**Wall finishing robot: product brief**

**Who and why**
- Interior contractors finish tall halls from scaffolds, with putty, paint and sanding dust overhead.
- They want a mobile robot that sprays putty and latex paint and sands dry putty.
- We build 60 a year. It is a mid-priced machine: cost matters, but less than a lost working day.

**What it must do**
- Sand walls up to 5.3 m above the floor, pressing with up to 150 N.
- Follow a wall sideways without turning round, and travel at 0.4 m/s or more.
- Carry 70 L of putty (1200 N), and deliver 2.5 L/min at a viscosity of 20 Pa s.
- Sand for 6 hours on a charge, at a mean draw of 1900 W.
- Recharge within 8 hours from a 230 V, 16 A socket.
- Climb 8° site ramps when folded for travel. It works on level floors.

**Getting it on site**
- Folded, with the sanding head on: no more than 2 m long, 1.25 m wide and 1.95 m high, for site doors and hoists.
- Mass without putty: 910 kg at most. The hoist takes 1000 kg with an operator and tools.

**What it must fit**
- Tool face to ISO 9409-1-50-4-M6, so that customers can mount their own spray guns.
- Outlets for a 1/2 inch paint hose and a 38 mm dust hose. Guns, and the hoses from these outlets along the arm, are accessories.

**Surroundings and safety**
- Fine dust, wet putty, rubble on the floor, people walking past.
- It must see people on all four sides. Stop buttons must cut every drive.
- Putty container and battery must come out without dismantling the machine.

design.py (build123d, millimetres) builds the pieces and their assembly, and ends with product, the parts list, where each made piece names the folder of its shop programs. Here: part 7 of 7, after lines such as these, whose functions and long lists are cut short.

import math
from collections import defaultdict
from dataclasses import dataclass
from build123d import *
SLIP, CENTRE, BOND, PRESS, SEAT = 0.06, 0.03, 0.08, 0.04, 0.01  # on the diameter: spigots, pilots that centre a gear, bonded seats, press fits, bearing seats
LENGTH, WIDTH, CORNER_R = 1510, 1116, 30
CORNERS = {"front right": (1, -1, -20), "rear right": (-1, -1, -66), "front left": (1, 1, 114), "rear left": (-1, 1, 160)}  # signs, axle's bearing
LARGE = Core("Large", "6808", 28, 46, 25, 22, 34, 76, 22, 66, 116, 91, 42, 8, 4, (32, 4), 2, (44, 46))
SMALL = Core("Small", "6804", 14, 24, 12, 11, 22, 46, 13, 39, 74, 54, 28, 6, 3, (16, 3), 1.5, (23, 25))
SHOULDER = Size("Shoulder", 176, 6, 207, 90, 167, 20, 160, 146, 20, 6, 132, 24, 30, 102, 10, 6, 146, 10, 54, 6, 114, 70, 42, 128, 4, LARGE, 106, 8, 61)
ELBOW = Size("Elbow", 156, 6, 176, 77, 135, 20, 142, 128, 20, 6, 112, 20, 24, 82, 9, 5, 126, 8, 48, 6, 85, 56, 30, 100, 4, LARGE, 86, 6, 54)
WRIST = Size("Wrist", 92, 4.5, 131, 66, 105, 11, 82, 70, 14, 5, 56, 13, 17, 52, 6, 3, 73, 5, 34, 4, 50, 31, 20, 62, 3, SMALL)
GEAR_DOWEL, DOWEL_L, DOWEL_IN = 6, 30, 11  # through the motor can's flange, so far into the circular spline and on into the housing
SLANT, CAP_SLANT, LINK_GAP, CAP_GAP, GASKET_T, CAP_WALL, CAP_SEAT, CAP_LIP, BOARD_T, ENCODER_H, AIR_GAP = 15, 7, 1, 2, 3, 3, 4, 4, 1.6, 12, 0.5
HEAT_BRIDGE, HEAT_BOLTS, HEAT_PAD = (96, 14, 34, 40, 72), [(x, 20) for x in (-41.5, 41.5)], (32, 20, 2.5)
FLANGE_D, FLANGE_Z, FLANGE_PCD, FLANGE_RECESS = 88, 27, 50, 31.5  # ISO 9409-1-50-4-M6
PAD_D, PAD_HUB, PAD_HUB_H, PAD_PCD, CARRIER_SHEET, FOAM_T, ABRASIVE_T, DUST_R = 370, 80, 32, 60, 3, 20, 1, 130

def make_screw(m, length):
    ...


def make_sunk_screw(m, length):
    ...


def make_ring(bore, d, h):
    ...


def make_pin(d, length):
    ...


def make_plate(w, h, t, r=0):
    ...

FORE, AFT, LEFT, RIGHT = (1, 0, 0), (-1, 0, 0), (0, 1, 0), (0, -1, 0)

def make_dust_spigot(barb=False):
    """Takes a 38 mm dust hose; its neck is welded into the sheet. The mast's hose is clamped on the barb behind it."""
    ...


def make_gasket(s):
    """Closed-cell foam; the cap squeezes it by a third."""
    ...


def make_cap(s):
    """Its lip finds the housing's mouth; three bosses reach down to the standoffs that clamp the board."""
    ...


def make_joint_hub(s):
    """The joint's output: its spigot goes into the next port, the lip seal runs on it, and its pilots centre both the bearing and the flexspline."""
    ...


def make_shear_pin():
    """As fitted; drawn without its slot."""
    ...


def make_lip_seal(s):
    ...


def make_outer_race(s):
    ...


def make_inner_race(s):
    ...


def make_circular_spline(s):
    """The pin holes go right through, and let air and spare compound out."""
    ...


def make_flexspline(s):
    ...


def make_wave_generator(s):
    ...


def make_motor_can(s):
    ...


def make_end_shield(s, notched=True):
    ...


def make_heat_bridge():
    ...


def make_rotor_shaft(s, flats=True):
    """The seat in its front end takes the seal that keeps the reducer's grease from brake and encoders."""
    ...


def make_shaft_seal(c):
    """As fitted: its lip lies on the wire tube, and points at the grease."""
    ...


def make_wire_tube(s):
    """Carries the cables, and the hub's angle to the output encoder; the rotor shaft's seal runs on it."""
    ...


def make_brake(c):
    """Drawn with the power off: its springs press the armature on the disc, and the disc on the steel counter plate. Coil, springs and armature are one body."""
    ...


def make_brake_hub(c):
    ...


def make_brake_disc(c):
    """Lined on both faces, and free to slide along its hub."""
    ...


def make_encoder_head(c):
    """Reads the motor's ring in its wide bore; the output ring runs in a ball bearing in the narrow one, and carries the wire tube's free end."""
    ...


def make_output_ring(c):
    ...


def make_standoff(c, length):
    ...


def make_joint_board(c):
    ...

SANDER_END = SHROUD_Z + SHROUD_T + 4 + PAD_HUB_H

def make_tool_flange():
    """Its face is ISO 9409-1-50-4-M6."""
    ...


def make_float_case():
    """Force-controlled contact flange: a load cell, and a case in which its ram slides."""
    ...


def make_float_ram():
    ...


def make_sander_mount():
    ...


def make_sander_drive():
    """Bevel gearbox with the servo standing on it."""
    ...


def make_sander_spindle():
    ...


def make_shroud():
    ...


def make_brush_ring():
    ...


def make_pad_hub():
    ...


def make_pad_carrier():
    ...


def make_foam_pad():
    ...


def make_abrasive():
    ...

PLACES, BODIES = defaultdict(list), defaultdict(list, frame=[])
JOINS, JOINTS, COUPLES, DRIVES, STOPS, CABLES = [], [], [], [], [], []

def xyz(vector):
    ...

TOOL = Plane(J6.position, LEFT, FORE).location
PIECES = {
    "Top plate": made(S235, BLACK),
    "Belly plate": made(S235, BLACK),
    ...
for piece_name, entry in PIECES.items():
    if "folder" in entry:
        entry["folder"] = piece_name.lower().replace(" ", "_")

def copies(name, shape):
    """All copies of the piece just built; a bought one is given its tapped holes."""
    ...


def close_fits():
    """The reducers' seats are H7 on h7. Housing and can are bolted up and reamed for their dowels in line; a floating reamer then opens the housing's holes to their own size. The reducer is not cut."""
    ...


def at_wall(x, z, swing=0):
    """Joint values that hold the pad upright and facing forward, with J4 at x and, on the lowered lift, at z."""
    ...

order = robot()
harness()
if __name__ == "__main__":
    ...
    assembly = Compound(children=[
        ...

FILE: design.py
        *copies("Shoulder cap", make_cap(SHOULDER)),  # Shoulder cap
        *copies("Shoulder gasket", make_gasket(SHOULDER)),  # Shoulder gasket
        *copies("Shoulder stator", make_ring(SHOULDER.rotor + 1.4, SHOULDER.stator, SHOULDER.stator_h)),  # Shoulder stator
        *copies("Shoulder magnet ring", make_ring(SHOULDER.core.collar, SHOULDER.rotor, SHOULDER.stator_h - 6)),  # Shoulder magnet ring
        *copies("Shoulder circular spline", make_circular_spline(SHOULDER)),  # Shoulder circular spline
        *copies("Shoulder flexspline", make_flexspline(SHOULDER)),  # Shoulder flexspline
        *copies("Shoulder wave generator", make_wave_generator(SHOULDER)),  # Shoulder wave generator
        *copies("Shoulder outer race", make_outer_race(SHOULDER)),  # Shoulder outer race
        *copies("Shoulder inner race", make_inner_race(SHOULDER)),  # Shoulder inner race
        *copies("Shoulder lip seal", make_lip_seal(SHOULDER)),  # Shoulder lip seal
        *copies("Elbow motor can", make_motor_can(ELBOW)),  # Elbow motor can
        *copies("Elbow end shield", make_end_shield(ELBOW)),  # Elbow end shield
        *copies("Elbow hub", make_joint_hub(ELBOW)),  # Elbow hub
        *copies("Elbow rotor shaft", make_rotor_shaft(ELBOW)),  # Elbow rotor shaft
        *copies("Elbow wire tube", make_wire_tube(ELBOW)),  # Elbow wire tube
        *copies("Elbow cap", make_cap(ELBOW)),  # Elbow cap
        *copies("Elbow gasket", make_gasket(ELBOW)),  # Elbow gasket
        *copies("Elbow stator", make_ring(ELBOW.rotor + 1.4, ELBOW.stator, ELBOW.stator_h)),  # Elbow stator
        *copies("Elbow magnet ring", make_ring(ELBOW.core.collar, ELBOW.rotor, ELBOW.stator_h - 6)),  # Elbow magnet ring
        *copies("Elbow circular spline", make_circular_spline(ELBOW)),  # Elbow circular spline
        *copies("Elbow flexspline", make_flexspline(ELBOW)),  # Elbow flexspline
        *copies("Elbow wave generator", make_wave_generator(ELBOW)),  # Elbow wave generator
        *copies("Elbow outer race", make_outer_race(ELBOW)),  # Elbow outer race
        *copies("Elbow inner race", make_inner_race(ELBOW)),  # Elbow inner race
        *copies("Elbow lip seal", make_lip_seal(ELBOW)),  # Elbow lip seal
        *copies("Wrist motor can", make_motor_can(WRIST)),  # Wrist motor can
        *copies("Wrist end shield", make_end_shield(WRIST)),  # Wrist end shield
        *copies("Wrist hub", make_joint_hub(WRIST)),  # Wrist hub
        *copies("Wrist rotor shaft", make_rotor_shaft(WRIST)),  # Wrist rotor shaft
        *copies("Wrist wire tube", make_wire_tube(WRIST)),  # Wrist wire tube
        *copies("Wrist cap", make_cap(WRIST)),  # Wrist cap
        *copies("Wrist gasket", make_gasket(WRIST)),  # Wrist gasket
        *copies("Wrist stator", make_ring(WRIST.rotor + 1.4, WRIST.stator, WRIST.stator_h)),  # Wrist stator
        *copies("Wrist magnet ring", make_ring(WRIST.core.collar, WRIST.rotor, WRIST.stator_h - 6)),  # Wrist magnet ring
        *copies("Wrist circular spline", make_circular_spline(WRIST)),  # Wrist circular spline
        *copies("Wrist flexspline", make_flexspline(WRIST)),  # Wrist flexspline
        *copies("Wrist wave generator", make_wave_generator(WRIST)),  # Wrist wave generator
        *copies("Wrist outer race", make_outer_race(WRIST)),  # Wrist outer race
        *copies("Wrist inner race", make_inner_race(WRIST)),  # Wrist inner race
        *copies("Wrist lip seal", make_lip_seal(WRIST)),  # Wrist lip seal
        *copies("Large brake", make_brake(LARGE)),  # Large brake
        *copies("Large brake disc", make_brake_disc(LARGE)),  # Large brake disc
        *copies("Large brake hub", make_brake_hub(LARGE)),  # Large brake hub
        *copies("Large shaft seal", make_shaft_seal(LARGE)),  # Large shaft seal
        *copies("Large motor encoder ring", make_ring(LARGE.shaft + BOND, LARGE.head_bore - 2 * AIR_GAP, 4)),  # Large motor encoder ring
        *copies("Large output encoder ring", make_output_ring(LARGE)),  # Large output encoder ring
        *copies("Large encoder head", make_encoder_head(LARGE)),  # Large encoder head
        *copies("Large standoff", make_standoff(LARGE, LARGE.standoff)),  # Large standoff
        *copies("Large top standoff", make_standoff(LARGE, LARGE.top_standoff)),  # Large top standoff
        *copies("Large joint board", make_joint_board(LARGE)),  # Large joint board
        *copies("Heat bridge", make_heat_bridge()),  # Heat bridge
        *copies("Thermal pad", make_plate(*HEAT_PAD)),  # Thermal pad
        *copies("Dowel 6x30", make_pin(GEAR_DOWEL, DOWEL_L)),  # Dowel 6x30
        *copies("Dowel 8x30", make_pin(SHOULDER.hub_dowel, DOWEL_L)),  # Dowel 8x30
        *copies("Spring pin 8x12", make_shear_pin()),  # Spring pin 8x12
        *copies("Small brake", make_brake(SMALL)),  # Small brake
        *copies("Small brake disc", make_brake_disc(SMALL)),  # Small brake disc
        *copies("Small brake hub", make_brake_hub(SMALL)),  # Small brake hub
        *copies("Small shaft seal", make_shaft_seal(SMALL)),  # Small shaft seal
        *copies("Small motor encoder ring", make_ring(SMALL.shaft + BOND, SMALL.head_bore - 2 * AIR_GAP, 4)),  # Small motor encoder ring
        *copies("Small output encoder ring", make_output_ring(SMALL)),  # Small output encoder ring
        *copies("Small encoder head", make_encoder_head(SMALL)),  # Small encoder head
        *copies("Small standoff", make_standoff(SMALL, SMALL.standoff)),  # Small standoff
        *copies("Small top standoff", make_standoff(SMALL, SMALL.top_standoff)),  # Small top standoff
        *copies("Small joint board", make_joint_board(SMALL)),  # Small joint board
        *copies("Tool flange", make_tool_flange()),  # Tool flange

        *copies("Float case", make_float_case()),  # Float case
        *copies("Float ram", make_float_ram()),  # Float ram
        *copies("Sander mount", make_sander_mount()),  # Sander mount
        *copies("Sander drive", make_sander_drive()),  # Sander drive
        *copies("Sander spindle", make_sander_spindle()),  # Sander spindle
        *copies("Shroud", make_shroud()),  # Shroud
        *copies("Shroud spigot", make_dust_spigot()),  # Shroud spigot
        *copies("Brush ring", make_brush_ring()),  # Brush ring
        *copies("Pad hub", make_pad_hub()),  # Pad hub
        *copies("Pad carrier", make_pad_carrier()),  # Pad carrier
        *copies("Foam pad", make_foam_pad()),  # Foam pad
        *copies("Abrasive disc", make_abrasive()),  # Abrasive disc
        *copies("Link screw M4x12", make_sunk_screw(4, 12)),  # Link screw M4x12
        *copies("Link screw M4x16", make_sunk_screw(4, 16)),  # Link screw M4x16
        *copies("Link screw M5x16", make_sunk_screw(5, 16)),  # Link screw M5x16
        *copies("Link screw M6x16", make_sunk_screw(6, 16)),  # Link screw M6x16
        *copies("Link screw M6x30", make_sunk_screw(6, 30)),  # Link screw M6x30
        *copies("Link screw M6x35", make_sunk_screw(6, 35)),  # Link screw M6x35
        *copies("Screw M3x8", make_screw(3, 8)),  # Screw M3x8
        *copies("Screw M3x20", make_screw(3, 20)),  # Screw M3x20
        *copies("Screw M3x30", make_screw(3, 30)),  # Screw M3x30
        *copies("Screw M3x40", make_screw(3, 40)),  # Screw M3x40
        *copies("Screw M4x6", make_screw(4, 6)),  # Screw M4x6
        *copies("Screw M4x8", make_screw(4, 8)),  # Screw M4x8
        *copies("Screw M4x10", make_screw(4, 10)),  # Screw M4x10
        *copies("Screw M4x12", make_screw(4, 12)),  # Screw M4x12
        *copies("Screw M4x20", make_screw(4, 20)),  # Screw M4x20
        *copies("Screw M4x40", make_screw(4, 40)),  # Screw M4x40
        *copies("Screw M5x8", make_screw(5, 8)),  # Screw M5x8
        *copies("Screw M5x10", make_screw(5, 10)),  # Screw M5x10
        *copies("Screw M5x12", make_screw(5, 12)),  # Screw M5x12
        *copies("Screw M5x16", make_screw(5, 16)),  # Screw M5x16
        *copies("Screw M5x30", make_screw(5, 30)),  # Screw M5x30
        *copies("Screw M5x40", make_screw(5, 40)),  # Screw M5x40
        *copies("Screw M5x50", make_screw(5, 50)),  # Screw M5x50
        *copies("Screw M5x55", make_screw(5, 55)),  # Screw M5x55
        *copies("Screw M6x10", make_screw(6, 10)),  # Screw M6x10
        *copies("Screw M6x12", make_screw(6, 12)),  # Screw M6x12
        *copies("Screw M6x16", make_screw(6, 16)),  # Screw M6x16
        *copies("Screw M6x20", make_screw(6, 20)),  # Screw M6x20
        *copies("Screw M6x25", make_screw(6, 25)),  # Screw M6x25
        *copies("Screw M6x30", make_screw(6, 30)),  # Screw M6x30
        *copies("Screw M6x40", make_screw(6, 40)),  # Screw M6x40
        *copies("Screw M6x65", make_screw(6, 65)),  # Screw M6x65
        *copies("Screw M6x75", make_screw(6, 75)),  # Screw M6x75
        *copies("Screw M8x12", make_screw(8, 12)),  # Screw M8x12
        *copies("Screw M8x20", make_screw(8, 20)),  # Screw M8x20
        *copies("Screw M8x25", make_screw(8, 25)),  # Screw M8x25
        *copies("Screw M8x30", make_screw(8, 30)),  # Screw M8x30
        *copies("Screw M8x50", make_screw(8, 50)),  # Screw M8x50
        *copies("Screw M10x25", make_screw(10, 25)),  # Screw M10x25
        *copies("Screw M10x30", make_screw(10, 30)),  # Screw M10x30
        *copies("Screw M12x25", make_screw(12, 25)),  # Screw M12x25
        *copies("Sunk screw M4x12", make_sunk_screw(4, 12)),  # Sunk screw M4x12
        *copies("Sunk screw M4x50", make_sunk_screw(4, 50)),  # Sunk screw M4x50
        *copies("Sunk screw M5x12", make_sunk_screw(5, 12)),  # Sunk screw M5x12
        *copies("Sunk screw M5x45", make_sunk_screw(5, 45)),  # Sunk screw M5x45
        *copies("Sunk screw M6x12", make_sunk_screw(6, 12)),  # Sunk screw M6x12
        *copies("Sunk screw M6x20", make_sunk_screw(6, 20)),  # Sunk screw M6x20
    ])

    steers = {f"{name} steer": 180 * round(bearing / 180) - bearing for name, (_, _, bearing) in CORNERS.items()}
    product = {
        "name": "Wall spraying and sanding robot",
        "yearly": 60,
        "pieces": PIECES,
        "bodies": BODIES,
        "joins": JOINS,  # "glue" on round seats is retaining compound; every screw goes in with medium threadlocker
        "tolerances": close_fits(),
        "joints": JOINTS,
        "stops": STOPS,
        "couples": COUPLES,
        "drives": DRIVES,
        "tools": [{"on": "Abrasive disc-1", "at": xyz((TOOL * Pos(0, 0, SANDER_END + CARRIER_SHEET + FOAM_T + ABRASIVE_T)).position), "payload_kg": 3}],  # besides the head's 9 kg
        # Rails
        #   48 V drives: battery (51.2 V, 280 Ah), its plug, isolator, 200 A fuse, two contactors in series and the right cabinet's distribution block, all on 70 mm2 rated 105 C;
        #     that block's ways are fused: 100 A on 25 mm2 to the left cabinet's block, and in both blocks 50 A on 10 mm2 to each drive
        #   24 V control: converter, 20 A, on a 15 A fuse before the contactors, so that it is up for a restart and while charging; it feeds computer, router, safety controller,
        #     beacon, scanners, tilt sensor, all four fans, the logic of every drive and, by the terminal block in the left cabinet, that of the arm controller
        #   230 V, only to charge: inlet in the left pocket, charger with its mains fuse, earth to a screw of its own; 58 V 40 A on 10 mm2 to a 50 A fuse before the contactors
        #   48 V arm bus: arm controller, limited to 40 A; from board to board through the hollow joints, with CAN and a connector in the upper arm, and on to the head; the six 48 V brakes hang on it
        #   12 V and 3.3 V: made on each joint board, for gate drivers, controller and encoders
        # Motors, with their brakes and encoders in the same cable
        #   wheels (45 A peak) and steering (25 A): one two-axis drive a corner, in the underslung boxes; through the frame's tubes, a coil and the steering ring
        #   lift and pump (60 A): servo drives 1 and 2 on the power panel, through the bay's front; both limit switches go to drive 1; extractor: servo drive 3 on the arm panel
        #   feed pump (6 A): its own driver, on a 10 A way of the right block; servo drive 2 gives it its run signal, and its pressure switch stops it at 5 bar
        #   J1 to J3 (50 A peak in the phases) and J4 to J6 (8 A): the board under each cap, with sockets for motor, brake and both encoders
        #   float and sander (21 A): their own drivers, at the end of the arm bus, which the controller holds to 25 A beyond J3; the load cell reports over CAN
        # Commands: the fieldbus runs from the computer through servo drives 1 and 2, twin drives 1 to 4 and servo drive 3 to the arm controller.
        # Both stop buttons, the key switch, both scanners and the tilt sensor are wired straight to the safety controller, which reports to the computer.
        # It takes safe torque off from every drive along the same chain, and drops both contactors: all drives lose their supply, and the spring brakes close.
        "cables": CABLES,
        "order": order,
        "rolls": {"along": LEFT, "wheels": [[f"{name} travel", f"Tyre-{k}"] for k, name in enumerate(CORNERS, 1)]},
        "show": [{"move": {**steers, **at_wall(1150, 1500), "sander": 720}, "seconds": 1.5},
                 {"move": {**at_wall(1150, 2200), "lift": 500, "float": -12, "sander": 2520}, "seconds": 2},
                 {"move": {**at_wall(1150, 2200, 25), "J6": 60, "lift": 750, "sander": 3600}, "seconds": 1.2},
                 {"move": {**at_wall(1150, 1800, -25), "J6": -60, "lift": 300, "sander": 5040}, "seconds": 1.5},
                 {"move": {"roll": 500, "sander": 6480}, "seconds": 1.2}],
        "carries": [{"on": ["Barrel bottom-1"], "newtons": 1200}],  # 70 L of putty
        # Mean draw when sanding: sander 600, extractor 800, arm 250, controls 150, lift and wheels 100 W.
        # Paint runs from the barrel through the pump to the coupling or, by the priming and relief valve, back to the barrel, and dust from the spigot to the extractor, in hoses that stand among the cables
        "spec": {"size": [None, WIDTH, 1745], "grams": 910000, "volts": 48, "watts": 1900, "run_hours": 6,
                 "mates": [["Tool flange-1", f"PCD {FLANGE_PCD}"]], "loads": [{"on": "Pad carrier-1", "newtons": 150, "way": AFT}]},
    }
